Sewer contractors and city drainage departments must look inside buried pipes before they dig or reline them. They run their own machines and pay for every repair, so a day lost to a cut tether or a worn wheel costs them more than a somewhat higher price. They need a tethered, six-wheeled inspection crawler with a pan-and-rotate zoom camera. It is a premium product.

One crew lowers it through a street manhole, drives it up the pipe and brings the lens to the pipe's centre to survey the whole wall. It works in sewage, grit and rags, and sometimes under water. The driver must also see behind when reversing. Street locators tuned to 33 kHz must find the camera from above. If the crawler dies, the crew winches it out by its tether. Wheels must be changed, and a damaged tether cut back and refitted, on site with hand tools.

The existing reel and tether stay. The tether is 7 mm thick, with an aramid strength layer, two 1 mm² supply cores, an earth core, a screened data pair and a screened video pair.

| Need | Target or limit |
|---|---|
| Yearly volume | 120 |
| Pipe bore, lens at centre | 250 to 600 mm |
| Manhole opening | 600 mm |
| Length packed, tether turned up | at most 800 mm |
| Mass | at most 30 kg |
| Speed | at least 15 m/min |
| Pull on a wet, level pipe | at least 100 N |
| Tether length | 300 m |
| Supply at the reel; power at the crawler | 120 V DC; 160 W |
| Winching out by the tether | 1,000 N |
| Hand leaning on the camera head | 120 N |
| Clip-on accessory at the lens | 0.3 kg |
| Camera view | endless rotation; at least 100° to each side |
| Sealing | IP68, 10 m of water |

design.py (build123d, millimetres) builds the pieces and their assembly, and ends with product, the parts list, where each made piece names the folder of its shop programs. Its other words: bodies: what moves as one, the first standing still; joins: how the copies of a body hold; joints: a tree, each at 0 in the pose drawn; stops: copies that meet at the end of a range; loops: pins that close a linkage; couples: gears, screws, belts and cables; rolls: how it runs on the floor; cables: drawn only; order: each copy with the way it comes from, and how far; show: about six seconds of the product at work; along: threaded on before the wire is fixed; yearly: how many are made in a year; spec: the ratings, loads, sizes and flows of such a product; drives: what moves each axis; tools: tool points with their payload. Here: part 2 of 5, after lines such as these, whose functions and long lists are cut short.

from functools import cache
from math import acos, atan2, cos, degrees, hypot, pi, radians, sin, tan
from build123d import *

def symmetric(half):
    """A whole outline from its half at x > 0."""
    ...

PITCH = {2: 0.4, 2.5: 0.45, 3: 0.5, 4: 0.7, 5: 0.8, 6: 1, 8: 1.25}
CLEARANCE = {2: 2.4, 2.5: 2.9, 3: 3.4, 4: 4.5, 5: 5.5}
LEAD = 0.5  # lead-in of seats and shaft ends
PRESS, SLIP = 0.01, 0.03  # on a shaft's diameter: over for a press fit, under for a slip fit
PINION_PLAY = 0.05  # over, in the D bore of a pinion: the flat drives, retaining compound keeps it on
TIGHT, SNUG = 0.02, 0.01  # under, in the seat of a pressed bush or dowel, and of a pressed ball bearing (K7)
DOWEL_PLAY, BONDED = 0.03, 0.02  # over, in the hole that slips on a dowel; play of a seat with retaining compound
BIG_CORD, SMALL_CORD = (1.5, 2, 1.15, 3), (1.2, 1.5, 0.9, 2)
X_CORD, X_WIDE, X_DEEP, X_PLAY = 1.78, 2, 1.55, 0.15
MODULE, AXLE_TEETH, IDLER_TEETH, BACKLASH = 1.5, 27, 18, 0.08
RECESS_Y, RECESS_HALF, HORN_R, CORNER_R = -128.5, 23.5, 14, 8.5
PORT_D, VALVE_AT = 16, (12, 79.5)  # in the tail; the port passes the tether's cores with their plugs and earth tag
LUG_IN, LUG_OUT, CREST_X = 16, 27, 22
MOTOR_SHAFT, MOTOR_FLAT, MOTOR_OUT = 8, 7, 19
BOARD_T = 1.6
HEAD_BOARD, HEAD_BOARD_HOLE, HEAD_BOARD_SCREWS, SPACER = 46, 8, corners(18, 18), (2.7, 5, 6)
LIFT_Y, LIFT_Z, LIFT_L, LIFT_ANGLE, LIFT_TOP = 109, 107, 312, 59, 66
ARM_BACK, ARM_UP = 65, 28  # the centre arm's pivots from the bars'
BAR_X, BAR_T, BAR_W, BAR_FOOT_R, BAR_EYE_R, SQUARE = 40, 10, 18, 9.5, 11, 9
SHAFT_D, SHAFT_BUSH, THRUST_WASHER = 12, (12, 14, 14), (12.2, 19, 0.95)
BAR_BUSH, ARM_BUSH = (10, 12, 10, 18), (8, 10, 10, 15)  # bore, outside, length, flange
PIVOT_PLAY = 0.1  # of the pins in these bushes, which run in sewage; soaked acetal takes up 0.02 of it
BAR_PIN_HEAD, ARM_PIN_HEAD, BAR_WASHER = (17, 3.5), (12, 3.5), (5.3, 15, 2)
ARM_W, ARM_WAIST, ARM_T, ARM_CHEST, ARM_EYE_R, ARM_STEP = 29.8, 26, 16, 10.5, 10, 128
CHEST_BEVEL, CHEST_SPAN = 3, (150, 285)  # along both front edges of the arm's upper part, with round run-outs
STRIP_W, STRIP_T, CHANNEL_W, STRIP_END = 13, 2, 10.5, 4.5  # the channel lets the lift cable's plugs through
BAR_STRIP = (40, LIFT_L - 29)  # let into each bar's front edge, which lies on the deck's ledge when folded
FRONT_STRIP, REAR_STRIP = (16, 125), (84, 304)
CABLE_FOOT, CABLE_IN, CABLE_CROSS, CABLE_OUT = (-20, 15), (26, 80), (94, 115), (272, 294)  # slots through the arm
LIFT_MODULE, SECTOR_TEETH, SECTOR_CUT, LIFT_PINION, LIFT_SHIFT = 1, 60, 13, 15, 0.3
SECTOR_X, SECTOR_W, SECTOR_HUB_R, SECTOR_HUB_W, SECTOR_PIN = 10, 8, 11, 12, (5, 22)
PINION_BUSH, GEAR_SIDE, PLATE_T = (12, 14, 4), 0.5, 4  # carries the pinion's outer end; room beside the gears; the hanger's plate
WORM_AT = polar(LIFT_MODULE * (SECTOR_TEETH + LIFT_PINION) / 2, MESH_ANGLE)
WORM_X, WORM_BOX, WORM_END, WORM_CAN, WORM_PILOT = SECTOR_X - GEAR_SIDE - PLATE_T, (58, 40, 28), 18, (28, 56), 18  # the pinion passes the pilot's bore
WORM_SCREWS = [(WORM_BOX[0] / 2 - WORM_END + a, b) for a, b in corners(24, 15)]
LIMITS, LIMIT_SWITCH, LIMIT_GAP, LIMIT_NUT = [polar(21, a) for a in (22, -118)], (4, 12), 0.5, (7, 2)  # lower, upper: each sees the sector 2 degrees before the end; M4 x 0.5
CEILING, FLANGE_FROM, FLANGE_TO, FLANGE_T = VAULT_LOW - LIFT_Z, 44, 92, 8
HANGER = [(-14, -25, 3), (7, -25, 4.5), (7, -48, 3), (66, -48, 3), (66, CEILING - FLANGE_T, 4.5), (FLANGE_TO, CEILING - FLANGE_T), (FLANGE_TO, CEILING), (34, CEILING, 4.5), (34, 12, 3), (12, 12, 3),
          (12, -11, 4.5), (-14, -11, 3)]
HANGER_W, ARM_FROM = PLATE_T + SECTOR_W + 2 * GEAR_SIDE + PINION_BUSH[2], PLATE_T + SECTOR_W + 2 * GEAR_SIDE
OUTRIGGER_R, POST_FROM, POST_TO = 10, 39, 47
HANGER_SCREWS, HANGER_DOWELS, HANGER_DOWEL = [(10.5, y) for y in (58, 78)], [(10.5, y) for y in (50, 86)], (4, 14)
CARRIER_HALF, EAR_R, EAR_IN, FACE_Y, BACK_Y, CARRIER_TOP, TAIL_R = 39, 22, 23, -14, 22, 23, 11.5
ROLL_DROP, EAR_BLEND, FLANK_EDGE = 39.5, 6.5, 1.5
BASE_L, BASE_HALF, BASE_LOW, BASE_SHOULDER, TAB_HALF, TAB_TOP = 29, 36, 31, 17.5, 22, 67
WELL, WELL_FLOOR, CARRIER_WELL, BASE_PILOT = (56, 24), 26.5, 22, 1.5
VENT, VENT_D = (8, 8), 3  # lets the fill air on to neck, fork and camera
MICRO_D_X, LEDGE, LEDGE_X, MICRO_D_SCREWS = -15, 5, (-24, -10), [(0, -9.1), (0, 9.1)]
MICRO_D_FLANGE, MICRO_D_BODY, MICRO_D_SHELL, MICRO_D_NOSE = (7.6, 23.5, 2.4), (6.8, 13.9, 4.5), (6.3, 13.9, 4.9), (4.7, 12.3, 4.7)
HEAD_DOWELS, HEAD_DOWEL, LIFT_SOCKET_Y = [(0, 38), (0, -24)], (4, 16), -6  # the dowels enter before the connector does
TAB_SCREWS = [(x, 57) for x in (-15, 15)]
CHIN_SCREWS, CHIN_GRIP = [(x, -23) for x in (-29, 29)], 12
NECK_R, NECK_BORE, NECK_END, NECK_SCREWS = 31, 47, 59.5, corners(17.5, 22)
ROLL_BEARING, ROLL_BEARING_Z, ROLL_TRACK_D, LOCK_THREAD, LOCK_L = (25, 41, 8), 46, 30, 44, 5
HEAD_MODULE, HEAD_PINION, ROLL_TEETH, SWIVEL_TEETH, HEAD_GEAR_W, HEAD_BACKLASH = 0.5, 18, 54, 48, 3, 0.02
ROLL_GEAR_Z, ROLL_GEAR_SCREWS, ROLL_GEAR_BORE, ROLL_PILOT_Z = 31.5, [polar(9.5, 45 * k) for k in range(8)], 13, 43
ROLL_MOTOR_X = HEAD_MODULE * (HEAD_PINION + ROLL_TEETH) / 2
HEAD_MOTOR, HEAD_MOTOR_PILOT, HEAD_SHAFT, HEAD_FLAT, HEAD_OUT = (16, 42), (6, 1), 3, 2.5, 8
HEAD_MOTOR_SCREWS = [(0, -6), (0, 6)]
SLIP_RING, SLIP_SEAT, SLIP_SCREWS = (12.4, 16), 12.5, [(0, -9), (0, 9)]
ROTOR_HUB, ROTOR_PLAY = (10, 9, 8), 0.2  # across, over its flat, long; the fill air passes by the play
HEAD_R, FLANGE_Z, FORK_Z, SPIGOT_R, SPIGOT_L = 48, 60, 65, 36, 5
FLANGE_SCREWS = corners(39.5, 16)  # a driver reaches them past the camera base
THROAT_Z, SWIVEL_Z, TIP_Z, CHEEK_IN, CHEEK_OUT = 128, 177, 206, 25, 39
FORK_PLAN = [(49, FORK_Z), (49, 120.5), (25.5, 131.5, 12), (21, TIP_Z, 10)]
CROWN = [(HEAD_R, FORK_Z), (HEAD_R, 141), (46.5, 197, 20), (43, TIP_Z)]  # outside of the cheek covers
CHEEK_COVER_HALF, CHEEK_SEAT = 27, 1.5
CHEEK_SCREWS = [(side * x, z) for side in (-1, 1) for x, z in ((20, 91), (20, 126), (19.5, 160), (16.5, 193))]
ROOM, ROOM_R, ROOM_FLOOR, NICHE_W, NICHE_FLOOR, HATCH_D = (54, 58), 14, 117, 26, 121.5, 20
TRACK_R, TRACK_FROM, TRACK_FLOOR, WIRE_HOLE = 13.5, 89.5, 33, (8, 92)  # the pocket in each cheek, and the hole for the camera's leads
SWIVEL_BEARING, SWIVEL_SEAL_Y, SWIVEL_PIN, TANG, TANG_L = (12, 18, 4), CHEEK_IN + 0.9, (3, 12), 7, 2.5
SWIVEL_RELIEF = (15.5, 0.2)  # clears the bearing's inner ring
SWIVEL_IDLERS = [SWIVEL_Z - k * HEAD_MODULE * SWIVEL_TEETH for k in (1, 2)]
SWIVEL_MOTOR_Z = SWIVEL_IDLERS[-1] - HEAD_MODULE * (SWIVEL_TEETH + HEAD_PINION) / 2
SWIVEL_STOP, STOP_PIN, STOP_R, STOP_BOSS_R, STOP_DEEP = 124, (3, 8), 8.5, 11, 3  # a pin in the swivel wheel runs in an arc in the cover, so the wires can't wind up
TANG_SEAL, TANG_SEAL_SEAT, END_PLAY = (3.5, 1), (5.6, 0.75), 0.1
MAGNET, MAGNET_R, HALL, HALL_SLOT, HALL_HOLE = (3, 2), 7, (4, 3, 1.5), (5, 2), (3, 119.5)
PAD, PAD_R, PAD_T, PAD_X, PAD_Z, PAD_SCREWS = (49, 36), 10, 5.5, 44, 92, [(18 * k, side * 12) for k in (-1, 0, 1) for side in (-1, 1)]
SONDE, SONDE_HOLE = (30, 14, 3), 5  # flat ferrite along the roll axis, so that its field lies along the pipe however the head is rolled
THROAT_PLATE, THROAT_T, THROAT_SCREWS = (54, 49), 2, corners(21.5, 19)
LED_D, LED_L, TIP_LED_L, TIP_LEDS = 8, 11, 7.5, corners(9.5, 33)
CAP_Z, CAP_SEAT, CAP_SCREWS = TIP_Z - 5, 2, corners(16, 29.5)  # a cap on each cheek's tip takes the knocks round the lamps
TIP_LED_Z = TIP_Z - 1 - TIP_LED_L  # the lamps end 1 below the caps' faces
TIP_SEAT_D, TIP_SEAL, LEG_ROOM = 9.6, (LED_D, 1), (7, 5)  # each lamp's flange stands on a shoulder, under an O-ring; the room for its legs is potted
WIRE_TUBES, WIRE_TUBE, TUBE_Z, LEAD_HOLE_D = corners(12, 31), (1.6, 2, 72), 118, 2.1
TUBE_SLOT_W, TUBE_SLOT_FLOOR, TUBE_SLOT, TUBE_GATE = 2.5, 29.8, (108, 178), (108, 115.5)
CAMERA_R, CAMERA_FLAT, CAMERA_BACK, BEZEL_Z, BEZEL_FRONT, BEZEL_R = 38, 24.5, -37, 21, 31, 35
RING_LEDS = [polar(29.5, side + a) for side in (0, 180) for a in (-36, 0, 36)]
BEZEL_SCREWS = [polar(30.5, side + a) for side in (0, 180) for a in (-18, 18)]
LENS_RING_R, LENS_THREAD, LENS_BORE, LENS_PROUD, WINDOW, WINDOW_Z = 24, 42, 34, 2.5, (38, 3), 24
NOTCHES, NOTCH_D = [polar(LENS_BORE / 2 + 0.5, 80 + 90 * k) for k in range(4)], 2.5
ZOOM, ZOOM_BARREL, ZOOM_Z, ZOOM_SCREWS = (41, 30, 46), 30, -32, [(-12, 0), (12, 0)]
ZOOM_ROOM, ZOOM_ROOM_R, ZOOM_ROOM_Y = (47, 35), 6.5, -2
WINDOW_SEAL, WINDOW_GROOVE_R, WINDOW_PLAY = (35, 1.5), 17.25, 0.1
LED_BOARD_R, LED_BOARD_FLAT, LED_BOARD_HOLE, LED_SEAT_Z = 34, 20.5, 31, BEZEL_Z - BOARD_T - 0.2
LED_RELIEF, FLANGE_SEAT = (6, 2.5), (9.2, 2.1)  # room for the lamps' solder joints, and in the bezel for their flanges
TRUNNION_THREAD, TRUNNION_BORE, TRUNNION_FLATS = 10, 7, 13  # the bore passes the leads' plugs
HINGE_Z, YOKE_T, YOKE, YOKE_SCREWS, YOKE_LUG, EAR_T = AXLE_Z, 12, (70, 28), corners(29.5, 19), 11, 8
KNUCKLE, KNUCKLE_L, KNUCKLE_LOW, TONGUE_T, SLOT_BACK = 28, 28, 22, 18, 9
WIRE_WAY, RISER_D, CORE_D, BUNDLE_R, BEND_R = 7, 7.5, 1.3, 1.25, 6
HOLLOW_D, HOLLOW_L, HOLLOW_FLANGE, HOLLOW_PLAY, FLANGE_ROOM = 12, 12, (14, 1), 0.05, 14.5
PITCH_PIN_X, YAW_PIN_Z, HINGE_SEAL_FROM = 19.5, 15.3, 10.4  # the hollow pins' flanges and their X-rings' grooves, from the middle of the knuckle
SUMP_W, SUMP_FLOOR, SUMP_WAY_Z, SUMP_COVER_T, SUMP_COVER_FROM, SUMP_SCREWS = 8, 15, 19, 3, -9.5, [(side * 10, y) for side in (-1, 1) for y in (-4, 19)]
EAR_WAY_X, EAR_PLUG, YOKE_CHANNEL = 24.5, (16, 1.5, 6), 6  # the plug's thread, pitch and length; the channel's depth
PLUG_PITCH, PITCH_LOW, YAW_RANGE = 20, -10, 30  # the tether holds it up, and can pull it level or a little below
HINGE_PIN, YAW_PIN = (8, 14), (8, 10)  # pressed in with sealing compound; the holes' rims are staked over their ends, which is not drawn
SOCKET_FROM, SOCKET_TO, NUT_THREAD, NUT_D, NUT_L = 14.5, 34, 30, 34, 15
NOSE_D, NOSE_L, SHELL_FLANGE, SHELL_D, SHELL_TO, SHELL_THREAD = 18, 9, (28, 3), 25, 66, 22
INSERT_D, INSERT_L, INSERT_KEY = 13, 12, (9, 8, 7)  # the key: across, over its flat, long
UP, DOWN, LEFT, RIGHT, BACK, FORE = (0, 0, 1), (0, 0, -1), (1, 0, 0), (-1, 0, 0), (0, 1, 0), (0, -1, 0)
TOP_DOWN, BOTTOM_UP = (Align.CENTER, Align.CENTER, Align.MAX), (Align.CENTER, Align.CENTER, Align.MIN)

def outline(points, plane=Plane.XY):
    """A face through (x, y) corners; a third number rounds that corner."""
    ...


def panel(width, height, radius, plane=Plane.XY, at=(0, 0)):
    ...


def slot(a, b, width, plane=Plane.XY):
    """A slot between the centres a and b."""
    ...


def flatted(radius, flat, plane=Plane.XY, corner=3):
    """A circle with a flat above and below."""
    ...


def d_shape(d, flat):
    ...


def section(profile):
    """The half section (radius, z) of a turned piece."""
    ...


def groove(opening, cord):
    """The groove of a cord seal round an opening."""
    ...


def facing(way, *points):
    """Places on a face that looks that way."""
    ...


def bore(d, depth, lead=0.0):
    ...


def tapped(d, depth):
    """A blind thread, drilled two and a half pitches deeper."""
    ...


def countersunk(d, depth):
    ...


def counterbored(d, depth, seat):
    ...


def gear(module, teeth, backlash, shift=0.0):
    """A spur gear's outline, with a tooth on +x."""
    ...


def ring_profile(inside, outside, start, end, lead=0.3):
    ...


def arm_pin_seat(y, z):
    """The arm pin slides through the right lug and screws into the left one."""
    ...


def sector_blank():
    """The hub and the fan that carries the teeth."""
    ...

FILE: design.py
def make_lift_sector():
    """The teeth are case-hardened and the bore is ground; the hub stays soft. The spring pin shears at 17 kN, and the clutch puts 10 on it."""
    with BuildPart() as sector:
        extrude(sector_blank(), SECTOR_W)
        extrude(gear(LIFT_MODULE, SECTOR_TEETH, BACKLASH, -LIFT_SHIFT), SECTOR_W, mode=Mode.INTERSECT)
        Cylinder(SECTOR_HUB_R, SECTOR_HUB_W, align=BOTTOM_UP)
        with facing(UP, (0, 0, SECTOR_HUB_W)):
            bore(SHAFT_D, SECTOR_HUB_W, LEAD)
        with facing(BACK, (0, 0, SECTOR_HUB_W / 2)):
            Cylinder((SECTOR_PIN[0] - TIGHT) / 2, 3 * SECTOR_HUB_R, mode=Mode.SUBTRACT)
    return sector.part


PINION_L = SECTOR_W + GEAR_SIDE + PINION_BUSH[2]


def pinion_journal(stock=0.0):
    r = (PINION_BUSH[0] - SLIP) / 2 + stock
    return [(r, SECTOR_W), (r, PINION_L - LEAD), (r - LEAD, PINION_L), (0, PINION_L)]


def make_lift_pinion():
    """Case-hardened; its ground journal runs in the hanger's outrigger, which takes most of the tooth force off the motor."""
    with BuildPart() as pinion:
        extrude(gear(LIFT_MODULE, LIFT_PINION, BACKLASH, LIFT_SHIFT), SECTOR_W)
        revolve(section([(0, SECTOR_W), *pinion_journal()]), Axis.Z)
        extrude(d_shape(MOTOR_SHAFT + PINION_PLAY, MOTOR_FLAT + PINION_PLAY), PINION_L, mode=Mode.SUBTRACT)
    return pinion.part


def make_lift_hanger():
    """Hangs the worm gear motor and both limit switches from the vault, on two dowels; x back and y up from the lift shaft."""
    (x, y), gap = WORM_AT, ARM_FROM - PLATE_T
    with BuildPart() as hanger:
        extrude(outline(HANGER), PLATE_T)
        with Locations(((FLANGE_FROM + FLANGE_TO) / 2, CEILING - FLANGE_T / 2, 0)):
            Box(FLANGE_TO - FLANGE_FROM, FLANGE_T, HANGER_W, align=BOTTOM_UP)
        # The outrigger reaches round the pinion from a post behind it
        with BuildSketch() as outrigger:
            add(outline([(x, y - OUTRIGGER_R), (POST_TO, y - OUTRIGGER_R, 2), (POST_TO, y + OUTRIGGER_R, 2), (x, y + OUTRIGGER_R)]))
            with Locations(WORM_AT):
                Circle(OUTRIGGER_R)
        extrude(amount=HANGER_W)
        extrude(slot((0, PLATE_T + gap / 2), (POST_FROM - gap / 2, PLATE_T + gap / 2), gap, Plane.XZ.offset(-y)), OUTRIGGER_R + 1, both=True, mode=Mode.SUBTRACT)
        with facing(DOWN, (x, y, 0)):
            bore(WORM_PILOT, PLATE_T, 0.3)
            bore(PINION_BUSH[1], HANGER_W)
        with facing(UP, *[(x + a, y + b, PLATE_T) for a, b in WORM_SCREWS]):
            countersunk(4, PLATE_T)
        with facing(UP, *[(*p, PLATE_T) for p in LIMITS]):
            bore(LIMIT_SWITCH[0], PLATE_T)
        with facing(BACK, *[(along, CEILING, across) for across, along in HANGER_SCREWS]):
            bore(CLEARANCE[5], FLANGE_T)
        with facing(BACK, *[(along, CEILING, across) for across, along in HANGER_DOWELS]):
            bore(HANGER_DOWEL[0] - TIGHT, FLANGE_T)
    return hanger.part


BAR_STRIP_SCREWS = [(x, 0) for x in (BAR_STRIP[0] + STRIP_END, sum(BAR_STRIP) / 2, BAR_STRIP[1] - STRIP_END)]


def make_lift_bar():
    with BuildPart() as bar:
        with BuildSketch() as shape:
            Rectangle(LIFT_L, BAR_W, align=(Align.MIN, Align.CENTER))
            Circle(BAR_FOOT_R)
            with Locations((LIFT_L, 0)):
                Circle(BAR_EYE_R)
            fillet([v for v in shape.vertices() if abs(abs(v.Y) - BAR_W / 2) < 1e-3], 20)
            Rectangle(SQUARE, SQUARE, mode=Mode.SUBTRACT)
            with Locations((sum(BAR_STRIP) / 2, BAR_W / 2)):
                Rectangle(BAR_STRIP[1] - BAR_STRIP[0] + 0.6, 2 * STRIP_T, mode=Mode.SUBTRACT)
        extrude(amount=BAR_T / 2, both=True)
        with facing(UP, (LIFT_L, 0, BAR_T / 2)):
            bore(BAR_BUSH[1], BAR_T)
        with facing(BACK, *[(x, BAR_W / 2 - STRIP_T, 0) for x, _ in BAR_STRIP_SCREWS]):
            tapped(2.5, 5.5)
    return bar.part


def make_bar_strip():
    with BuildPart() as skid:
        with Locations((sum(BAR_STRIP) / 2, 0)):
            Box(BAR_STRIP[1] - BAR_STRIP[0], BAR_T, STRIP_T, align=TOP_DOWN)
        with facing(UP, *[(x, y, 0) for x, y in BAR_STRIP_SCREWS]):
            countersunk(2.5, STRIP_T)
    return skid.part


def pin_profile(head, d, length, thread, thread_l):
    """A shouldered pivot screw: its head stands on z = 0, its thread ends in a relief."""
    r, tip, root = (d - PIVOT_PLAY) / 2, -length - thread_l, thread / 2 - 0.7 * PITCH[thread]
    return [(0, tip), (root, tip), (thread / 2, tip + thread / 2 - root), (thread / 2, -length - 2), (root, -length - 2), (root, -length), (r - 0.3, -length), (r, 0.3 - length), (r, 0),
            (head[0] / 2, 0), (head[0] / 2, head[1] - 1), (head[0] / 2 - 1, head[1]), (0, head[1])]


BAR_PIN_L, ARM_PIN_L, PIN_SOCKET = BAR_X + BAR_T + 0.2 - CARRIER_HALF, LUG_OUT + LUG_IN, (4, 3.5)
BAR_PIN, ARM_PIN = pin_profile(BAR_PIN_HEAD, BAR_BUSH[0], BAR_PIN_L, 8, 13), pin_profile(ARM_PIN_HEAD, ARM_BUSH[0], ARM_PIN_L, 6, 11)


def pivot_pin(profile):
    top = profile[-1][1]
    with BuildPart() as pin:
        revolve(section(profile), Axis.Z)
        with facing(UP, (0, 0, top)):
            bore(PIN_SOCKET[0], PIN_SOCKET[1] + 1)
        with BuildSketch(Plane.XY.offset(top)):
            RegularPolygon(PIN_SOCKET[0] / 2, 6, major_radius=False)
        extrude(amount=-PIN_SOCKET[1], mode=Mode.SUBTRACT)
    return pin.part


def make_bar_pin():
    return pivot_pin(BAR_PIN)


def make_arm_pin():
    return pivot_pin(ARM_PIN)


ARM_FRONT, ARM_REAR = Plane((0, ARM_T / 2, 0), x_dir=LEFT, z_dir=BACK), Plane((0, -ARM_T / 2, 0), x_dir=LEFT, z_dir=FORE)


def lane(span, width, plane=Plane.XY):
    return slot((span[0] + width / 2, 0), (span[1] - width / 2, 0), width, plane)


def strip_screws(span):
    return [(span[0] + STRIP_END, 0), (span[1] - STRIP_END, 0)]


def make_centre_arm():
    """The parallelogram's second link, and the cable's way up; x along it, y to its front."""
    with BuildPart() as arm:
        with BuildSketch() as side:
            Polygon((0, -ARM_T / 2), (LIFT_L, -ARM_T / 2), (LIFT_L, ARM_EYE_R), (CABLE_OUT[1], ARM_CHEST), (ARM_STEP, ARM_CHEST), (ARM_STEP, ARM_T / 2), (0, ARM_T / 2), align=None)
            with Locations((0, 0), (LIFT_L, 0)):
                Circle(ARM_EYE_R)
            fillet([v for v in side.vertices() if abs(abs(v.Y) - ARM_T / 2) < 1e-3 and abs(v.X - ARM_STEP) > 1], 6.5)
        extrude(amount=ARM_W / 2, both=True)
        for way in (-1, 1):
            waist = [(ARM_EYE_R, way * ARM_W), (ARM_EYE_R + 2, way * ARM_WAIST / 2, 6.5), (ARM_STEP, way * ARM_WAIST / 2, 6.5), (ARM_STEP + 2, way * ARM_W)]
            extrude(outline(waist, Plane.XZ), ARM_T, both=True, mode=Mode.SUBTRACT)
            chest = Plane.XZ.offset(-ARM_CHEST)
            extrude(slot(*[(x, way * (ARM_W / 2 + 1)) for x in CHEST_SPAN], 2 * (CHEST_BEVEL + 1), chest), CHEST_BEVEL + 0.5, taper=45, mode=Mode.SUBTRACT)
        with facing(UP, (0, 0, ARM_W / 2), (LIFT_L, 0, ARM_W / 2)):
            bore(ARM_BUSH[1], ARM_W, 0.3)
        # The cable enters the forked foot over the pin, runs under the front strip, crosses, runs under the rear strip and leaves at the front
        for face, strip, channel in ((ARM_FRONT, FRONT_STRIP, (CABLE_IN[0], CABLE_CROSS[1])), (ARM_REAR, REAR_STRIP, (CABLE_CROSS[0], CABLE_OUT[1]))):
            extrude(lane((strip[0] - 0.3, strip[1] + 0.3), STRIP_W + 0.6, face), -STRIP_T, mode=Mode.SUBTRACT)
            extrude(lane(channel, CHANNEL_W, face), -ARM_T / 2, mode=Mode.SUBTRACT)
            with Locations(*[face * Pos(x, y, -STRIP_T) for x, y in strip_screws(strip)]):
                tapped(2.5, ARM_T / 2 - STRIP_T)
        extrude(lane((CABLE_FOOT[0], CABLE_IN[1]), CHANNEL_W, Plane.XZ), ARM_T, mode=Mode.SUBTRACT)
        for span in (CABLE_FOOT, CABLE_IN, CABLE_CROSS, CABLE_OUT):
            extrude(lane(span, CHANNEL_W, Plane.XZ), ARM_T, both=True, mode=Mode.SUBTRACT)
    return arm.part


def strip(span):
    with BuildPart() as cover:
        extrude(lane(span, STRIP_W), -STRIP_T)
        with facing(UP, *[(x, y, 0) for x, y in strip_screws(span)]):
            countersunk(2.5, STRIP_T)
    return cover.part


def make_front_strip():
    return strip(FRONT_STRIP)


def make_rear_strip():
    return strip(REAR_STRIP)


CARRIER_FACE = Plane((0, FACE_Y, -ROLL_DROP), x_dir=LEFT, z_dir=FORE)


def well(plane=Plane.XY):
    return panel(*WELL, CORNER_R, plane)


def deep_well(plane=Plane.XY):
    """What is left of the well below the connector's ledge."""
    body = MICRO_D_BODY[1] / 2 + 0.25
    half = [(WELL[0] / 2, WELL[1] / 2, CORNER_R), (LEDGE_X[1], WELL[1] / 2, 4.5), (LEDGE_X[1], body), (LEDGE_X[0], body, 4.5)]
    return outline([*half, *[(x, -y, *radius) for x, y, *radius in half[::-1]]], plane)


def make_carrier():
    """Stays level on the bars and the centre arm; its origin is the bars' pivot."""
    low = -ROLL_DROP - BASE_LOW
    with BuildPart() as carrier:
        with BuildSketch(Plane.YZ) as flanks:
            add(outline([(FACE_Y, 0), (FACE_Y, low), (BACK_Y - 12, low, 8), (BACK_Y, low + 14, 8), (BACK_Y, 0)]))
            Circle(EAR_R)
            fillet(flanks.vertices().sort_by_distance((FACE_Y, -EAR_R, 0))[0], EAR_BLEND)
        extrude(amount=CARRIER_HALF, both=True)
        chamfer(carrier.faces().filter_by(Axis.X).edges(), FLANK_EDGE)
        # The tail reaches back to the centre arm's pin
        with BuildSketch(Plane.YZ) as tail:
            add(outline([(FACE_Y, 0), (0, -EAR_R), (BACK_Y, -EAR_R), (BACK_Y, -13.5, EAR_BLEND), (ARM_BACK + TAIL_R, ARM_UP - 8, 10), (ARM_BACK + TAIL_R, ARM_UP + TAIL_R + 2, 10),
                         (0, CARRIER_TOP, 20), (FACE_Y, CARRIER_TOP)]))
            Circle(EAR_R)
            fillet(tail.vertices().sort_by_distance((FACE_Y, EAR_R - 5, 0))[0], EAR_BLEND)
        extrude(amount=LUG_OUT, both=True)
        with Locations((0, FACE_Y, 0)):
            Box(2 * EAR_IN, EAR_R, 4 * EAR_R, align=(Align.CENTER, Align.MAX, Align.CENTER), mode=Mode.SUBTRACT)
        with Locations((0, BACK_Y, 0)):
            Box(2 * LUG_IN, 2 * ARM_BACK, 4 * ARM_UP, align=(Align.CENTER, Align.MIN, Align.CENTER), mode=Mode.SUBTRACT)
        arm_pin_seat(ARM_BACK, ARM_UP)
        for way in (LEFT, RIGHT):
            with facing(way, (way[0] * CARRIER_HALF, 0, 0)):
                tapped(8, 15)
        # Well for the roll motor and the head's socket, with the lift cable's socket and a fill valve behind, both M8 x 1
        extrude(well(CARRIER_FACE), -LEDGE, mode=Mode.SUBTRACT)
        extrude(deep_well(CARRIER_FACE), -CARRIER_WELL, mode=Mode.SUBTRACT)
        extrude(CARRIER_FACE * groove(well(), SMALL_CORD), SMALL_CORD[2], BACK, mode=Mode.SUBTRACT)
        with Locations(*[CARRIER_FACE * Pos(p) for p in TAB_SCREWS]):
            tapped(5, 12.5)
        with Locations(*[CARRIER_FACE * Pos(p) for p in HEAD_DOWELS]):
            bore(HEAD_DOWEL[0] - TIGHT, HEAD_DOWEL[1] / 2, 0.3)
        with Locations(*[CARRIER_FACE * Pos(MICRO_D_X + x, y, -LEDGE) for x, y in MICRO_D_SCREWS]):
            tapped(2, 4.5)
        with facing(BACK, (0, BACK_Y, LIFT_SOCKET_Y - ROLL_DROP), (ROLL_MOTOR_X, BACK_Y, -ROLL_DROP)):
            bore(8, BACK_Y - FACE_Y)
        with facing(BACK, *[(x, BACK_Y, z - ROLL_DROP) for x, z in CHIN_SCREWS]):
            counterbored(4, BACK_Y - FACE_Y, BACK_Y - FACE_Y - CHIN_GRIP)
    return carrier.part


# Head


def make_camera_base():
    """The head's fixed end: it carries the roll motor, the slip ring and the plug."""
    front = BASE_L + BASE_PILOT
    with BuildPart() as base:
        extrude(outline(symmetric([(BASE_HALF, -BASE_LOW, 14), (BASE_HALF, BASE_SHOULDER, 9), (TAB_HALF, BASE_SHOULDER, 4.5), (TAB_HALF, TAB_TOP, 5)])), BASE_L)
        Cylinder((NECK_BORE - SLIP) / 2, front, align=BOTTOM_UP)
        with facing(UP, *[(x, y, BASE_L) for x, y in TAB_SCREWS]):
            countersunk(5, BASE_L)
        # Inside
        extrude(well(), LEDGE, mode=Mode.SUBTRACT)
        extrude(deep_well(), WELL_FLOOR, mode=Mode.SUBTRACT)
        with facing(DOWN, *[(MICRO_D_X + x, y, LEDGE) for x, y in MICRO_D_SCREWS]):
            tapped(2, 4.5)
        with facing(DOWN, *[(x, y, 0) for x, y in HEAD_DOWELS]):
            bore(HEAD_DOWEL[0] + DOWEL_PLAY, HEAD_DOWEL[1] / 2 + 1, LEAD)
        with facing(DOWN, *[(x, y, 0) for x, y in NECK_SCREWS]):
            counterbored(3, BASE_L, BASE_L - 6)
        with facing(DOWN, *[(x, y, 0) for x, y in CHIN_SCREWS]):
            tapped(4, 9.5)
        for x, y, d in ((0, 0, SLIP_SEAT), (ROLL_MOTOR_X, 0, HEAD_MOTOR_PILOT[0]), (*VENT, VENT_D), *[(*p, 2) for p in SLIP_SCREWS]):
            with facing(UP, (x, y, front)):
                bore(d, front - WELL_FLOOR)
        with facing(UP, *[(ROLL_MOTOR_X + x, y, front) for x, y in HEAD_MOTOR_SCREWS]):
            countersunk(2, front - WELL_FLOOR)
    return base.part


BEARING_FRONT = ROLL_BEARING_Z + ROLL_BEARING[2]
ROLL_SEAL_Z, NECK_MOUTH_R, ROLL_GROOVE_R = BEARING_FRONT + 2, (ROLL_TRACK_D + X_PLAY) / 2, ROLL_TRACK_D / 2 + X_DEEP
NECK = [(NECK_BORE / 2 + LEAD, BASE_L), (NECK_R, BASE_L), (NECK_R, NECK_END - 1), (NECK_R - 1, NECK_END), (NECK_MOUTH_R + 0.3, NECK_END), (NECK_MOUTH_R, NECK_END - 0.3),
        (NECK_MOUTH_R, ROLL_SEAL_Z + X_WIDE), (ROLL_GROOVE_R, ROLL_SEAL_Z + X_WIDE), (ROLL_GROOVE_R, ROLL_SEAL_Z), (NECK_MOUTH_R, ROLL_SEAL_Z), (NECK_MOUTH_R, BEARING_FRONT + 0.5),
        (ROLL_BEARING[1] / 2 - 2.5, BEARING_FRONT + 0.5), (ROLL_BEARING[1] / 2 - 2.5, BEARING_FRONT), (ROLL_BEARING[1] / 2, BEARING_FRONT),
        (ROLL_BEARING[1] / 2, ROLL_BEARING_Z + 1), (LOCK_THREAD / 2 + 0.3, ROLL_BEARING_Z + 1), (LOCK_THREAD / 2 + 0.3, ROLL_BEARING_Z - 1), (LOCK_THREAD / 2, ROLL_BEARING_Z - 1),
        (LOCK_THREAD / 2, ROLL_BEARING_Z - LOCK_L - 2), (NECK_BORE / 2, ROLL_BEARING_Z - LOCK_L - 2), (NECK_BORE / 2, BASE_L + LEAD)]
LOCK_RING = ring_profile(36, LOCK_THREAD, ROLL_BEARING_Z - LOCK_L, ROLL_BEARING_Z, 0.6)
LOCK_HOLES, LOCK_HOLE_D = [(-20, 0), (20, 0)], 1.5
SPIGOT_END, SPIGOT_GROOVE = FORK_Z + SPIGOT_L, (SPIGOT_R - 1.15, FORK_Z + 1.2, 2)  # root radius, from, wide
SPINDLE_BACK, SPINDLE_BORE, PILOT_R, SPINDLE_R = ROLL_BEARING_Z + 0.2, ROTOR_HUB[0] + ROTOR_PLAY, (ROLL_GEAR_BORE - BONDED) / 2, ROLL_BEARING[0] / 2
SPINDLE = [(0, ROLL_PILOT_Z), (PILOT_R - 0.3, ROLL_PILOT_Z), (PILOT_R, ROLL_PILOT_Z + 0.3), (PILOT_R, SPINDLE_BACK), (SPINDLE_R - LEAD, SPINDLE_BACK), (SPINDLE_R, SPINDLE_BACK + LEAD),
           (SPINDLE_R, FLANGE_Z), (HEAD_R - 2, FLANGE_Z), (HEAD_R, FLANGE_Z + 2), (HEAD_R, FORK_Z),
           (SPIGOT_R - SLIP, FORK_Z), (SPIGOT_R - SLIP, SPIGOT_GROOVE[1]), SPIGOT_GROOVE[:2], (SPIGOT_GROOVE[0], sum(SPIGOT_GROOVE[1:])), (SPIGOT_R - SLIP, sum(SPIGOT_GROOVE[1:])),
           (SPIGOT_R - SLIP, SPIGOT_END - LEAD), (SPIGOT_R - SLIP - LEAD, SPIGOT_END), (0, SPIGOT_END)]
ROLL_HUB = [(ROLL_GEAR_BORE / 2, ROLL_GEAR_Z), (12.5, ROLL_GEAR_Z), (12.5, ROLL_BEARING_Z - 2), (14.5, ROLL_BEARING_Z - 2), (14.5, ROLL_BEARING_Z), (ROLL_GEAR_BORE / 2, ROLL_BEARING_Z)]


def neck_opening():
    with BuildSketch() as opening:
        Circle(NECK_BORE / 2 - 0.25)
    return opening.sketch


def make_neck():
    """Holds the crossed roller bearing and its seal; the lock ring's thread is M44 x 1."""
    with BuildPart() as neck:
        revolve(section(NECK), Axis.Z)
        extrude(Pos(0, 0, BASE_L) * groove(neck_opening(), SMALL_CORD), SMALL_CORD[2], UP, mode=Mode.SUBTRACT)
        with facing(DOWN, *[(x, y, BASE_L) for x, y in NECK_SCREWS]):
            tapped(3, 7)
    return neck.part


def make_lock_ring():
    with BuildPart() as ring:
        revolve(section(LOCK_RING), Axis.Z)
        with facing(DOWN, *[(x, y, ROLL_BEARING_Z - LOCK_L) for x, y in LOCK_HOLES]):
            bore(LOCK_HOLE_D, 2.5)
    return ring.part


def roll_track_profile(stock=0.0):
    inside, outside = SPINDLE_R + BONDED / 2 - stock, ROLL_TRACK_D / 2 + stock
    return [(inside, BEARING_FRONT), (ROLL_TRACK_D / 2 - LEAD, BEARING_FRONT), (outside, BEARING_FRONT + 2 * (LEAD + stock)), (outside, FLANGE_Z), (inside + LEAD, FLANGE_Z), (inside, FLANGE_Z - LEAD)]


def make_roll_track():
    """Hardened and ground, for the roll seal; retaining compound seals it on the spindle."""
    with BuildPart() as ring:
        revolve(section(roll_track_profile()), Axis.Z)
    return ring.part


def rotor_seat():
    return d_shape(SPINDLE_BORE, ROTOR_HUB[1] + ROTOR_PLAY)


def make_roll_spindle():
    """Its pilot centres the roll gear, and the flat in its bore turns the slip ring's rotor."""
    with BuildPart() as spindle:
        revolve(section(SPINDLE), Axis.Z)
        extrude(rotor_seat(), SPIGOT_END, mode=Mode.SUBTRACT)
        with facing(DOWN, *[(x, y, FLANGE_Z) for x, y in FLANGE_SCREWS]):
            countersunk(3, FORK_Z - FLANGE_Z)
        with facing(DOWN, *[(x, y, SPINDLE_BACK) for x, y in ROLL_GEAR_SCREWS]):
            tapped(2, 5.5)
        with facing(UP, *[(x, y, SPIGOT_END) for x, y in HEAD_BOARD_SCREWS]):
            tapped(2.5, 5.5)
    return spindle.part

def make_roll_gear():
    """Its flange clamps the bearing's inner ring."""
    with BuildPart() as wheel:
        extrude(Pos(0, 0, ROLL_GEAR_Z) * gear(HEAD_MODULE, ROLL_TEETH, HEAD_BACKLASH), HEAD_GEAR_W)
        revolve(section(ROLL_HUB), Axis.Z)
        with facing(DOWN, (0, 0, ROLL_GEAR_Z)):
            bore(ROLL_GEAR_BORE, HEAD_GEAR_W)
        with facing(DOWN, *[(x, y, ROLL_GEAR_Z) for x, y in ROLL_GEAR_SCREWS]):
            counterbored(2, ROLL_BEARING_Z - ROLL_GEAR_Z, 3)
    return wheel.part


def make_head_pinion():
    with BuildPart() as pinion:
        extrude(gear(HEAD_MODULE, HEAD_PINION, HEAD_BACKLASH), HEAD_GEAR_W)
        extrude(d_shape(HEAD_SHAFT + PINION_PLAY, HEAD_FLAT + PINION_PLAY), HEAD_GEAR_W, mode=Mode.SUBTRACT)
    return pinion.part


CHEEK = Plane((0, 0, 0), x_dir=RIGHT, z_dir=BACK)  # y forward, z out through the upper cheek
CHEEKS = [CHEEK, CHEEK.rotated((0, 0, 180))]
PAD_FACES = [Plane((way[0] * PAD_X, 0, PAD_Z), x_dir=UP, z_dir=way) for way in (RIGHT, LEFT)]
FORK_BLANK = [(SPIGOT_R + LEAD, FORK_Z), (HEAD_R, FORK_Z), (HEAD_R, CAP_Z), (0, CAP_Z), (0, SPIGOT_END), (SPIGOT_R, SPIGOT_END), (SPIGOT_R, FORK_Z + LEAD)]


def track():
    return slot((0, TRACK_FROM), (0, SWIVEL_Z), 2 * TRACK_R)


def pad_seat(face):
    return panel(PAD[0] + 0.4, PAD[1] + 0.4, PAD_R, face)


def hall_slot(plane):
    return slot((-MAGNET_R, HALL_HOLE[1]), (-MAGNET_R, SWIVEL_IDLERS[-1] + 1), HALL_SLOT[0], plane)


def tube_slots(span, plane):
    with BuildSketch(plane) as slots:
        with Locations(*[(x, sum(span) / 2) for x, y in WIRE_TUBES if y > 0]):
            SlotCenterToCenter(span[1] - span[0], TUBE_SLOT_W, rotation=90)
    return slots.sketch


def make_fork():
    with BuildPart() as fork:
        revolve(section(FORK_BLANK), Axis.Z)
        extrude(outline(symmetric(FORK_PLAN), CHEEK), CHEEK_OUT, both=True, mode=Mode.INTERSECT)
        with Locations((0, 0, THROAT_Z)):
            Box(2 * HEAD_R, 2 * CHEEK_IN, TIP_Z, align=BOTTOM_UP, mode=Mode.SUBTRACT)
        with facing(UP, *[(x, y, CAP_Z) for x, y in TIP_LEDS]):
            bore(TIP_SEAT_D, CAP_Z - TIP_LED_Z, 0.3)
            bore(LEG_ROOM[0], CAP_Z - TIP_LED_Z + LEG_ROOM[1])
        with facing(UP, *[(x, y, CAP_Z) for x, y in WIRE_TUBES]):
            bore(LEAD_HOLE_D, CAP_Z - TUBE_SLOT[1])
        with facing(UP, *[(x, y, CAP_Z) for x, y in CAP_SCREWS]):
            tapped(2, 5)
        for face in PAD_FACES:
            extrude(pad_seat(face), HEAD_R - PAD_X, mode=Mode.SUBTRACT)
            with Locations(*[face * Pos(p) for p in PAD_SCREWS]):
                tapped(2.5, 5)
        with facing(UP, *[(x, y, THROAT_Z) for x, y in THROAT_SCREWS]):
            tapped(3, 7)
        # Room for the head board and the swivel motor
        extrude(panel(*ROOM, ROOM_R, Plane.XY.offset(SPIGOT_END)), ROOM_FLOOR - SPIGOT_END, mode=Mode.SUBTRACT)
        extrude(panel(NICHE_W, ROOM[1], 6.5, Plane.XY.offset(ROOM_FLOOR)), NICHE_FLOOR - ROOM_FLOOR, mode=Mode.SUBTRACT)
        with facing(UP, (0, 0, THROAT_Z)):
            bore(HATCH_D, THROAT_Z - NICHE_FLOOR)
        with facing(DOWN, *[(x, y, FORK_Z) for x, y in FLANGE_SCREWS]):
            tapped(3, 8)
        # Each cheek: a sealed track, with the trunnion's bearing and seal
        for cheek in CHEEKS:
            top, floor = cheek.offset(CHEEK_OUT), cheek.offset(TRACK_FLOOR)
            extrude(floor * track(), CHEEK_OUT - TRACK_FLOOR, cheek.z_dir, mode=Mode.SUBTRACT)
            extrude(top * groove(track(), SMALL_CORD), SMALL_CORD[2], -cheek.z_dir, mode=Mode.SUBTRACT)
            with Locations(*[top * Pos(p) for p in CHEEK_SCREWS]):
                tapped(2.5, 5.5)
            with Locations(floor * Pos(0, SWIVEL_Z)):
                bore(SWIVEL_BEARING[1] - SNUG, SWIVEL_BEARING[2], 0.3)
                bore(SWIVEL_RELIEF[0], SWIVEL_BEARING[2] + SWIVEL_RELIEF[1])
                bore(SWIVEL_BEARING[0] + X_PLAY, TRACK_FLOOR - CHEEK_IN)
            with Locations(cheek.offset(SWIVEL_SEAL_Y + X_WIDE) * Pos(0, SWIVEL_Z)):
                bore(SWIVEL_BEARING[0] + 2 * X_DEEP, X_WIDE)
            extrude(tube_slots(TUBE_SLOT, floor), TUBE_SLOT_FLOOR - TRACK_FLOOR, mode=Mode.SUBTRACT)
            extrude(tube_slots(TUBE_GATE, floor), ROOM[1] / 2 - TRACK_FLOOR, mode=Mode.SUBTRACT)
        with Locations(CHEEKS[1].offset(TRACK_FLOOR) * Pos(0, WIRE_HOLE[1])):
            bore(WIRE_HOLE[0], TRACK_FLOOR - ROOM[1] / 2)
        # The upper track takes the swivel gears
        floor = CHEEK.offset(TRACK_FLOOR)
        with Locations(*[floor * Pos(0, z) for z in SWIVEL_IDLERS]):
            bore(SWIVEL_PIN[0] - TIGHT, SWIVEL_PIN[1] - CHEEK_OUT + TRACK_FLOOR)
        with Locations(floor * Pos(0, SWIVEL_MOTOR_Z)):
            bore(HEAD_MOTOR_PILOT[0], TRACK_FLOOR - ROOM[1] / 2)
        with Locations(*[floor * Pos(y, SWIVEL_MOTOR_Z + x) for x, y in HEAD_MOTOR_SCREWS]):
            countersunk(2, TRACK_FLOOR - ROOM[1] / 2)
        extrude(hall_slot(floor), -HALL_SLOT[1], mode=Mode.SUBTRACT)
        with Locations(floor * Pos(-MAGNET_R, HALL_HOLE[1])):
            bore(HALL_HOLE[0], TRACK_FLOOR - ROOM[1] / 2 + 2)
        # The sonde is potted over this hole, on the right pad's seat
        with Locations(PAD_FACES[0]):
            bore(SONDE_HOLE, PAD_X - ROOM[0] / 2)
    return fork.part


def make_lamp_cap():
    upper = lambda points: [(x, y, TIP_Z) for x, y in points if y > 0]
    with BuildPart() as cap:
        extrude(outline(symmetric(FORK_PLAN), CHEEK.offset(CHEEK_IN)), CHEEK_OUT - CHEEK_IN)
        split(bisect_by=Plane.XY.offset(CAP_Z))
        with facing(UP, *upper(TIP_LEDS)):
            bore(LED_D + 0.1, TIP_Z - CAP_Z, LEAD)
        with facing(UP, *upper(CAP_SCREWS)):
            counterbored(2, TIP_Z - CAP_Z, TIP_Z - CAP_Z - CAP_SEAT)
    return cap.part


def make_cheek_cover():
    with BuildPart() as cover:
        revolve(section([(0, FORK_Z), *CROWN, (0, TIP_Z)]), Axis.Z)
        extrude(outline(symmetric(FORK_PLAN), CHEEK.offset(CHEEK_OUT)), HEAD_R, mode=Mode.INTERSECT)
        Box(2 * CHEEK_COVER_HALF, 4 * HEAD_R, 2 * TIP_Z, mode=Mode.INTERSECT)
        with Locations(*[CHEEK.offset(HEAD_R) * Pos(p) for p in CHEEK_SCREWS]):
            counterbored(2.5, HEAD_R - CHEEK_OUT, HEAD_R - CHEEK_OUT - CHEEK_SEAT)
        # The swivel's stop
        with BuildSketch(CHEEK.offset(CHEEK_OUT)):
            SlotArc(Edge.make_circle(STOP_R, Plane((0, SWIVEL_Z, 0)), 90 - SWIVEL_STOP, 90 + SWIVEL_STOP), STOP_PIN[0] + 0.4)
        extrude(amount=STOP_DEEP, mode=Mode.SUBTRACT)
    return cover.part


PAD_EDGE, PAD_SEAT, PAD_DISH = 1.5, 2.5, 0.8


def make_side_pad():
    """A plastic pad holds the sonde outside the metal, lets its field out, and takes the knocks."""
    with BuildPart() as pad:
        extrude(panel(*PAD, PAD_R), PAD_T)
        chamfer(pad.faces().sort_by(Axis.Z)[-1].edges(), PAD_EDGE)
        extrude(panel(PAD[0] - 20, PAD[1] - 20, 6.5, Plane.XY.offset(PAD_T)), -PAD_DISH, mode=Mode.SUBTRACT)
        with facing(UP, *[(x, y, PAD_T) for x, y in PAD_SCREWS]):
            counterbored(2.5, PAD_T, PAD_T - PAD_SEAT)
        # The sonde's pocket
        extrude(panel(SONDE[0] + 0.4, SONDE[1] + 0.4, 3.2), SONDE[2] + 0.2, mode=Mode.SUBTRACT)
    return pad.part


def hatch():
    with BuildSketch() as opening:
        Circle(HATCH_D / 2 + 1)
    return opening.sketch


def make_throat_plate():
    with BuildPart() as plate:
        extrude(panel(*THROAT_PLATE, 3), THROAT_T)
        extrude(groove(hatch(), SMALL_CORD), SMALL_CORD[2], UP, mode=Mode.SUBTRACT)
        with facing(UP, *[(x, y, THROAT_T) for x, y in THROAT_SCREWS]):
            countersunk(3, THROAT_T)
    return plate.part


def make_head_board():
    with BuildPart() as board:
        extrude(panel(HEAD_BOARD, HEAD_BOARD, 4), BOARD_T)
        Hole(HEAD_BOARD_HOLE / 2)
        with Locations(*HEAD_BOARD_SCREWS):
            Hole(2.7 / 2)
    return board.part


# Swivel; z out through a cheek from the roll axis

SWIVEL_GEAR_Y = TRACK_FLOOR + 0.5
JOURNAL_R, TANG_END = SWIVEL_BEARING[0] / 2, CAMERA_FLAT - TANG_L
SWIVEL_GEAR_TOP, BOSS_TOP, TRUNNION_NECK = SWIVEL_GEAR_Y + HEAD_GEAR_W, CHEEK_OUT - 0.3, TRACK_FLOOR + END_PLAY
SWIVEL_SCREW_Y, IDLER_BORE = BOSS_TOP - 3.2, SWIVEL_PIN[0] + SLIP
SWIVEL_HUB = [(0, TANG_END), (JOURNAL_R - LEAD, TANG_END), (JOURNAL_R, TANG_END + LEAD), (JOURNAL_R, TRACK_FLOOR), (JOURNAL_R + 0.75, TRACK_FLOOR), (JOURNAL_R + 0.75, SWIVEL_GEAR_Y),
              (STOP_BOSS_R, SWIVEL_GEAR_Y), (STOP_BOSS_R, BOSS_TOP), (0, BOSS_TOP)]
IDLER_HUB = ring_profile(IDLER_BORE, 6, TRACK_FLOOR + 0.1, CHEEK_OUT - 0.2, 0.2)
TRUNNION_END, TRUNNION_TOP, TRUNNION_ROOT, TRUNNION_HEAD_R = ZOOM_ROOM[1] / 2 - ZOOM_ROOM_Y, TRUNNION_NECK + 2, TRUNNION_THREAD / 2 - 0.5, 7.25
TRUNNION = [(TRUNNION_BORE / 2 + 0.3, TRUNNION_END), (TRUNNION_ROOT, TRUNNION_END), (TRUNNION_THREAD / 2, TRUNNION_END + LEAD), (TRUNNION_THREAD / 2, CAMERA_FLAT - 1.2), (TRUNNION_ROOT, CAMERA_FLAT - 1.2),
            (TRUNNION_ROOT, CAMERA_FLAT), (JOURNAL_R - 0.3, CAMERA_FLAT), (JOURNAL_R, CAMERA_FLAT + 0.3), (JOURNAL_R, TRUNNION_NECK), (TRUNNION_HEAD_R, TRUNNION_NECK), (TRUNNION_HEAD_R, TRUNNION_TOP),
            (TRUNNION_BORE / 2 + 1.5, TRUNNION_TOP), (TRUNNION_BORE / 2, TRUNNION_TOP - 1.5), (TRUNNION_BORE / 2, TRUNNION_END + 0.3)]


def make_swivel_wheel():
    """The upper trunnion: its tang drives the camera."""
    with BuildPart() as wheel:
        extrude(Pos(0, 0, SWIVEL_GEAR_Y) * gear(HEAD_MODULE, SWIVEL_TEETH, HEAD_BACKLASH), HEAD_GEAR_W)
        revolve(section(SWIVEL_HUB), Axis.Z)
        with Locations(*[(0, way * (TANG - SLIP), TANG_END) for way in (-1, 1)]):
            Box(2 * TANG, TANG - SLIP, TANG_L + 0.1, align=BOTTOM_UP, mode=Mode.SUBTRACT)
        with facing(UP, (0, 0, BOSS_TOP)):
            counterbored(3, BOSS_TOP - TANG_END, BOSS_TOP - SWIVEL_SCREW_Y)
        with facing(UP, (0, STOP_R, BOSS_TOP)):
            bore(STOP_PIN[0] - TIGHT, BOSS_TOP - SWIVEL_GEAR_Y)
    return wheel.part


def make_swivel_idler():
    with BuildPart() as wheel:
        extrude(Pos(0, 0, SWIVEL_GEAR_Y) * gear(HEAD_MODULE, SWIVEL_TEETH, HEAD_BACKLASH), HEAD_GEAR_W)
        with facing(UP, (0, 0, CHEEK_OUT)):
            bore(IDLER_BORE, CHEEK_OUT)
        with facing(DOWN, (-MAGNET_R, 0, SWIVEL_GEAR_Y)):
            bore(MAGNET[0] + 0.1, MAGNET[1])
        revolve(section(IDLER_HUB), Axis.Z)
    return wheel.part


def make_trunnion():
    """Hollow, for the camera's leads, which are fed after it; a socket spanner turns its M10 x 0.75 in, with thread sealant."""
    with BuildPart() as trunnion:
        revolve(section(TRUNNION), Axis.Z)
        with BuildSketch():
            RegularPolygon(TRUNNION_FLATS / 2, 6, major_radius=False)
        extrude(amount=TRUNNION_TOP, mode=Mode.INTERSECT)
    return trunnion.part


# Camera

CAMERA_BLANK = [(0, CAMERA_BACK), (27, CAMERA_BACK), (CAMERA_R, CAMERA_BACK + 13), (CAMERA_R, BEZEL_Z), (0, BEZEL_Z)]
WINDOW_FRONT, WINDOW_LAND, WINDOW_GROOVE_Z, WINDOW_SEAT_R = WINDOW_Z + WINDOW[1], WINDOW_Z - WINDOW_PLAY, WINDOW_Z - BIG_CORD[2], WINDOW[0] / 2 + 0.2
BEZEL = [(LED_BOARD_HOLE / 2 + 0.5, BEZEL_Z), (CAMERA_R, BEZEL_Z), (BEZEL_R, BEZEL_FRONT - LEAD), (BEZEL_R - LEAD, BEZEL_FRONT), (LENS_THREAD / 2, BEZEL_FRONT), (LENS_THREAD / 2, WINDOW_FRONT + 0.5),
         (LENS_THREAD / 2 + 0.2, WINDOW_FRONT + 0.5), (LENS_THREAD / 2 + 0.2, WINDOW_FRONT - 1), (WINDOW_SEAT_R, WINDOW_FRONT - 1), (WINDOW_SEAT_R, WINDOW_LAND), (LED_BOARD_HOLE / 2 + 0.5, WINDOW_LAND)]
LENS_TOP = BEZEL_FRONT + LENS_PROUD
LENS_RING = [(LENS_BORE / 2, WINDOW_FRONT), (LENS_THREAD / 2 - 0.5, WINDOW_FRONT), (LENS_THREAD / 2, WINDOW_FRONT + 0.5), (LENS_THREAD / 2, BEZEL_FRONT - 1.5), (LENS_THREAD / 2 - 0.5, BEZEL_FRONT - 1.5),
             (LENS_THREAD / 2 - 0.5, BEZEL_FRONT), (LENS_RING_R, BEZEL_FRONT), (LENS_RING_R, LENS_TOP - 0.8), (LENS_RING_R - 0.8, LENS_TOP), (LENS_RING_R - 2.5, LENS_TOP),
             (LENS_BORE / 2 + 2.2, LENS_TOP - 2.5), (LENS_BORE / 2, LENS_TOP - 2.5)]


def led_board_seat(plane=Plane.XY):
    return flatted(LED_BOARD_R + 0.2, LED_BOARD_FLAT + 0.2, plane, 4.2)


def make_camera_housing():
    front = Plane.XY.offset(BEZEL_Z)
    with BuildPart() as housing:
        revolve(section(CAMERA_BLANK), Axis.Z)
        Box(4 * CAMERA_R, 2 * CAMERA_FLAT, 4 * CAMERA_R, mode=Mode.INTERSECT)
        # Room for the zoom block and the LED board
        extrude(panel(*ZOOM_ROOM, ZOOM_ROOM_R, front, (0, ZOOM_ROOM_Y)), ZOOM_Z - BEZEL_Z, mode=Mode.SUBTRACT)
        extrude(led_board_seat(front), LED_SEAT_Z - BEZEL_Z, mode=Mode.SUBTRACT)
        extrude(front * groove(led_board_seat(), SMALL_CORD), SMALL_CORD[2], DOWN, mode=Mode.SUBTRACT)
        with facing(UP, *[(x, y, LED_SEAT_Z) for x, y in BEZEL_SCREWS]):
            tapped(2, 5)
        with facing(UP, *[(x, y, LED_SEAT_Z) for x, y in RING_LEDS]):
            bore(*LED_RELIEF)
        with facing(DOWN, *[(x, y, CAMERA_BACK) for x, y in ZOOM_SCREWS]):
            countersunk(3, ZOOM_Z - CAMERA_BACK)
        # Seats of the two trunnions
        extrude(slot((-4, 0), (4, 0), TANG, CHEEK.offset(CAMERA_FLAT)), -TANG_L, mode=Mode.SUBTRACT)
        with facing(BACK, (0, TANG_END, 0)):
            bore(*TANG_SEAL_SEAT)
            bore(3, TANG_END)
        with facing(FORE, (0, -CAMERA_FLAT, 0)):
            bore(TRUNNION_THREAD, CAMERA_FLAT)
    return housing.part


def make_bezel():
    """Holds the window against an O-ring; the lens ring's thread is M42 x 0.75. The lamps go in from behind, and stand in it while they are soldered."""
    with BuildPart() as bezel:
        revolve(section(BEZEL), Axis.Z)
        Box(4 * CAMERA_R, 2 * CAMERA_FLAT, 4 * CAMERA_R, mode=Mode.INTERSECT)
        with BuildSketch(Plane.XY.offset(WINDOW_GROOVE_Z)):
            Circle(WINDOW_SEAT_R)
            Circle(WINDOW_GROOVE_R, mode=Mode.SUBTRACT)
        extrude(amount=BIG_CORD[2], mode=Mode.SUBTRACT)
        with facing(UP, *[(x, y, BEZEL_FRONT) for x, y in RING_LEDS]):
            bore(LED_D + 0.1, BEZEL_FRONT - BEZEL_Z, 0.3)
        with facing(DOWN, *[(x, y, BEZEL_Z) for x, y in RING_LEDS]):
            bore(*FLANGE_SEAT)
        with facing(UP, *[(x, y, BEZEL_FRONT) for x, y in BEZEL_SCREWS]):
            counterbored(2, BEZEL_FRONT - BEZEL_Z, 3.5)
    return bezel.part


def make_lens_ring():
    with BuildPart() as ring:
        revolve(section(LENS_RING), Axis.Z)
        with facing(UP, *[(x, y, LENS_TOP) for x, y in NOTCHES]):
            bore(NOTCH_D, LENS_PROUD + 2)
    return ring.part


def make_led_board():
    with BuildPart() as board:
        extrude(flatted(LED_BOARD_R, LED_BOARD_FLAT, corner=4), BOARD_T)
        Hole(LED_BOARD_HOLE / 2)
        with Locations(*BEZEL_SCREWS):
            Hole(2.2 / 2)
    return board.part


# Tether coupling


YOKE_FACE, YOKE_FOOT = -KNUCKLE / 2 - 0.05, Plane.XZ.offset(KNUCKLE / 2 + YOKE_T)
HOLLOW_R, HOLLOW_END = (HOLLOW_D - HOLLOW_PLAY) / 2, -HOLLOW_L
HOLLOW_PIN = [(WIRE_WAY / 2 + LEAD, HOLLOW_END), (HOLLOW_R - 0.3, HOLLOW_END), (HOLLOW_R, HOLLOW_END + 0.8), (HOLLOW_R, 0), (HOLLOW_FLANGE[0] / 2, 0), (HOLLOW_FLANGE[0] / 2, HOLLOW_FLANGE[1]),
              (WIRE_WAY / 2 + LEAD, HOLLOW_FLANGE[1]), (WIRE_WAY / 2, HOLLOW_FLANGE[1] - LEAD), (WIRE_WAY / 2, HOLLOW_END + LEAD)]


def yoke_channel():
    """From the left ear's wire way to the hull's port."""
    return slot((0, 0), (EAR_WAY_X - WIRE_WAY / 2, 0), PORT_D)


def make_tow_yoke():
    """Its origin is the hinge; the knuckle stops on its face, with its heel and upright. The cores come through its left ear, where a plug lets a hook reach them."""
    reach, half, top = KNUCKLE / 2, YOKE[0] / 2, YOKE_SCREWS[-1][1] + YOKE_LUG / 2
    lug = [(half - YOKE_LUG, YOKE[1] / 2, 6.2), (half - YOKE_LUG, top, 4), (half, top, 4)]
    with BuildPart() as yoke:
        extrude(outline(symmetric([*lug, *[(x, -z, radius) for x, z, radius in lug[::-1]]]), YOKE_FOOT), reach + YOKE_T + YOKE_FACE, BACK)
        ear = [(YOKE_FACE, -YOKE[1] / 2), (reach, -YOKE[1] / 2, reach - 0.5), (reach, YOKE[1] / 2, reach - 0.5), (YOKE_FACE, YOKE[1] / 2)]
        extrude(outline(ear, Plane.YZ.offset(reach + 0.1)), half - reach - 0.1)
        extrude(outline(ear, Plane.YZ.offset(-reach - 0.1)), -EAR_T)
        with facing(RIGHT, (-reach - 0.1 - EAR_T, 0, 0)):
            bore(HINGE_PIN[0] - TIGHT, EAR_T, LEAD)
        with facing(LEFT, (half, 0, 0)):
            bore(EAR_PLUG[0], EAR_PLUG[2] + 1.5)
            bore(FLANGE_ROOM, half - PITCH_PIN_X)
            bore(HOLLOW_D, half)
        extrude(YOKE_FOOT * yoke_channel(), YOKE_CHANNEL, BACK, mode=Mode.SUBTRACT)
        extrude(YOKE_FOOT * groove(yoke_channel(), BIG_CORD), BIG_CORD[2], BACK, mode=Mode.SUBTRACT)
        with Locations(YOKE_FOOT.offset(-YOKE_CHANNEL) * Pos(EAR_WAY_X, 0)):
            bore(WIRE_WAY, reach + YOKE_T - YOKE_CHANNEL)
        with facing(BACK, *[(x, YOKE_FACE, z) for x, z in YOKE_SCREWS]):
            bore(CLEARANCE[5], YOKE_T)
    return yoke.part


def knuckle_plan(front):
    half = KNUCKLE / 2
    return outline(symmetric([(half, front), (half, KNUCKLE_L + half, half - 0.5)]))


def sump():
    """Under the knuckle, from the yaw pin to the pitch axis."""
    with BuildSketch() as pocket:
        add(slot((0, 0), (0, KNUCKLE_L), SUMP_W))
        with Locations((0, KNUCKLE_L)):
            Circle(FLANGE_ROOM / 2)
        fillet([v for v in pocket.vertices() if abs(abs(v.X) - SUMP_W / 2) < 1e-3 and v.Y > KNUCKLE_L / 2], 6)
    return pocket.sketch


def make_knuckle():
    """Turns on the pitch pins and carries the yaw pins in two ears; y runs to the tether."""
    half, under = KNUCKLE / 2, Pos(0, 0, -KNUCKLE_LOW)
    nape = half * tan(radians(45 - PITCH_LOW / 2))
    heel = nape + (half + KNUCKLE_LOW) * tan(radians(PITCH_LOW))
    with BuildPart() as knuckle:
        extrude(outline([(-heel, -KNUCKLE_LOW), (KNUCKLE_L + half, -KNUCKLE_LOW), (KNUCKLE_L + half, half), (-nape, half, half)], Plane.YZ), half, both=True)
        extrude(knuckle_plan(-KNUCKLE), KNUCKLE_LOW, both=True, mode=Mode.INTERSECT)
        with Locations((0, KNUCKLE_L - SLOT_BACK, 0)):
            Box(2 * KNUCKLE, 2 * KNUCKLE, TONGUE_T + 0.2, align=(Align.CENTER, Align.MIN, Align.CENTER), mode=Mode.SUBTRACT)
        # Bearings of the solid pins
        with facing(RIGHT, (-half, 0, 0)):
            bore(HINGE_PIN[0] + 0.1, HINGE_PIN[1] - EAR_T + 1, 0.3)
        with facing(UP, (0, KNUCKLE_L, half)):
            bore(YAW_PIN[0] + 0.1, half, 0.3)
        # Bearings of the hollow pins, each with its X-ring
        with facing(LEFT, (half, 0, 0)):
            bore(HOLLOW_D, half - PITCH_PIN_X + HOLLOW_L + 0.3, 0.3)
            bore(WIRE_WAY, half + 1)
        with facing(DOWN, (0, KNUCKLE_L, -SUMP_FLOOR)):
            bore(HOLLOW_D, SUMP_FLOOR, 0.3)
        for way, y in ((LEFT, 0), (DOWN, KNUCKLE_L)):
            with facing(way, Vector(0, y, 0) + Vector(way) * (HINGE_SEAL_FROM + X_WIDE)):
                bore(HOLLOW_D + 2 * X_DEEP, X_WIDE)
        # The cores' way from one to the other, and its cover's seal and screws
        extrude(under * sump(), KNUCKLE_LOW - SUMP_FLOOR, UP, mode=Mode.SUBTRACT)
        extrude(under * groove(sump(), SMALL_CORD), SMALL_CORD[2], UP, mode=Mode.SUBTRACT)
        with facing(DOWN, (0, 0, -SUMP_FLOOR)):
            bore(RISER_D, SUMP_FLOOR + WIRE_WAY / 2 + 1)
        with facing(DOWN, *[(x, y, -KNUCKLE_LOW) for x, y in SUMP_SCREWS]):
            tapped(3, 6.5)
    return knuckle.part


def make_knuckle_cover():
    with BuildPart() as cover:
        extrude(knuckle_plan(SUMP_COVER_FROM), -SUMP_COVER_T)
        with facing(DOWN, *[(x, y, -SUMP_COVER_T) for x, y in SUMP_SCREWS]):
            countersunk(3, SUMP_COVER_T)
    return cover.part


def make_hollow_pin():
    """Retaining compound holds and seals it in the yoke's ear or the shell's tongue; it turns in the knuckle."""
    with BuildPart() as pin:
        revolve(section(HOLLOW_PIN), Axis.Z)
    return pin.part


MATE_Z, FLANGE_BACK, THREAD_RELIEF = SOCKET_TO - NOSE_L, SOCKET_TO + SHELL_FLANGE[1], 3
TONGUE_END, NOSE_GROOVE = (0.05 - SLOT_BACK) / cos(radians(YAW_RANGE)), (NOSE_D / 2 - BIG_CORD[2], MATE_Z + 3, BIG_CORD[1])  # root radius, from, wide
SOCKET = [(0, TONGUE_END), (NUT_THREAD / 2, TONGUE_END), (NUT_THREAD / 2, MATE_Z - 1 - THREAD_RELIEF), (NUT_THREAD / 2 - 1, MATE_Z - 1 - THREAD_RELIEF), (NUT_THREAD / 2 - 1, MATE_Z - 1),
          (NUT_THREAD / 2, MATE_Z - 1), (NUT_THREAD / 2, SOCKET_TO - 1), (NUT_THREAD / 2 - 1, SOCKET_TO), (NOSE_D / 2 + 0.8, SOCKET_TO), (NOSE_D / 2, SOCKET_TO - 0.8), (NOSE_D / 2, MATE_Z),
          (INSERT_D / 2, MATE_Z), (INSERT_D / 2, MATE_Z - INSERT_L), (0, MATE_Z - INSERT_L)]
NUT = [(NUT_THREAD / 2, MATE_Z), (NUT_D / 2 - LEAD, MATE_Z), (NUT_D / 2, MATE_Z + LEAD), (NUT_D / 2, MATE_Z + NUT_L - 1), (NUT_D / 2 - 1, MATE_Z + NUT_L), (SHELL_D / 2 + 0.1, MATE_Z + NUT_L),
       (SHELL_D / 2 + 0.1, FLANGE_BACK), (NUT_THREAD / 2 + 0.2, FLANGE_BACK), (NUT_THREAD / 2 + 0.2, FLANGE_BACK - THREAD_RELIEF), (NUT_THREAD / 2, FLANGE_BACK - THREAD_RELIEF)]
CONE_FROM, CONE_SEAL_Z = SHELL_TO - 10, SHELL_TO - THREAD_RELIEF
WEDGE_FROM, NOSE_R, CONE_ROOT, SHELL_MOUTH_R = CONE_FROM - THREAD_RELIEF, NOSE_D / 2 - SLIP, SHELL_THREAD / 2 - 1, SHELL_THREAD / 2 + 0.2
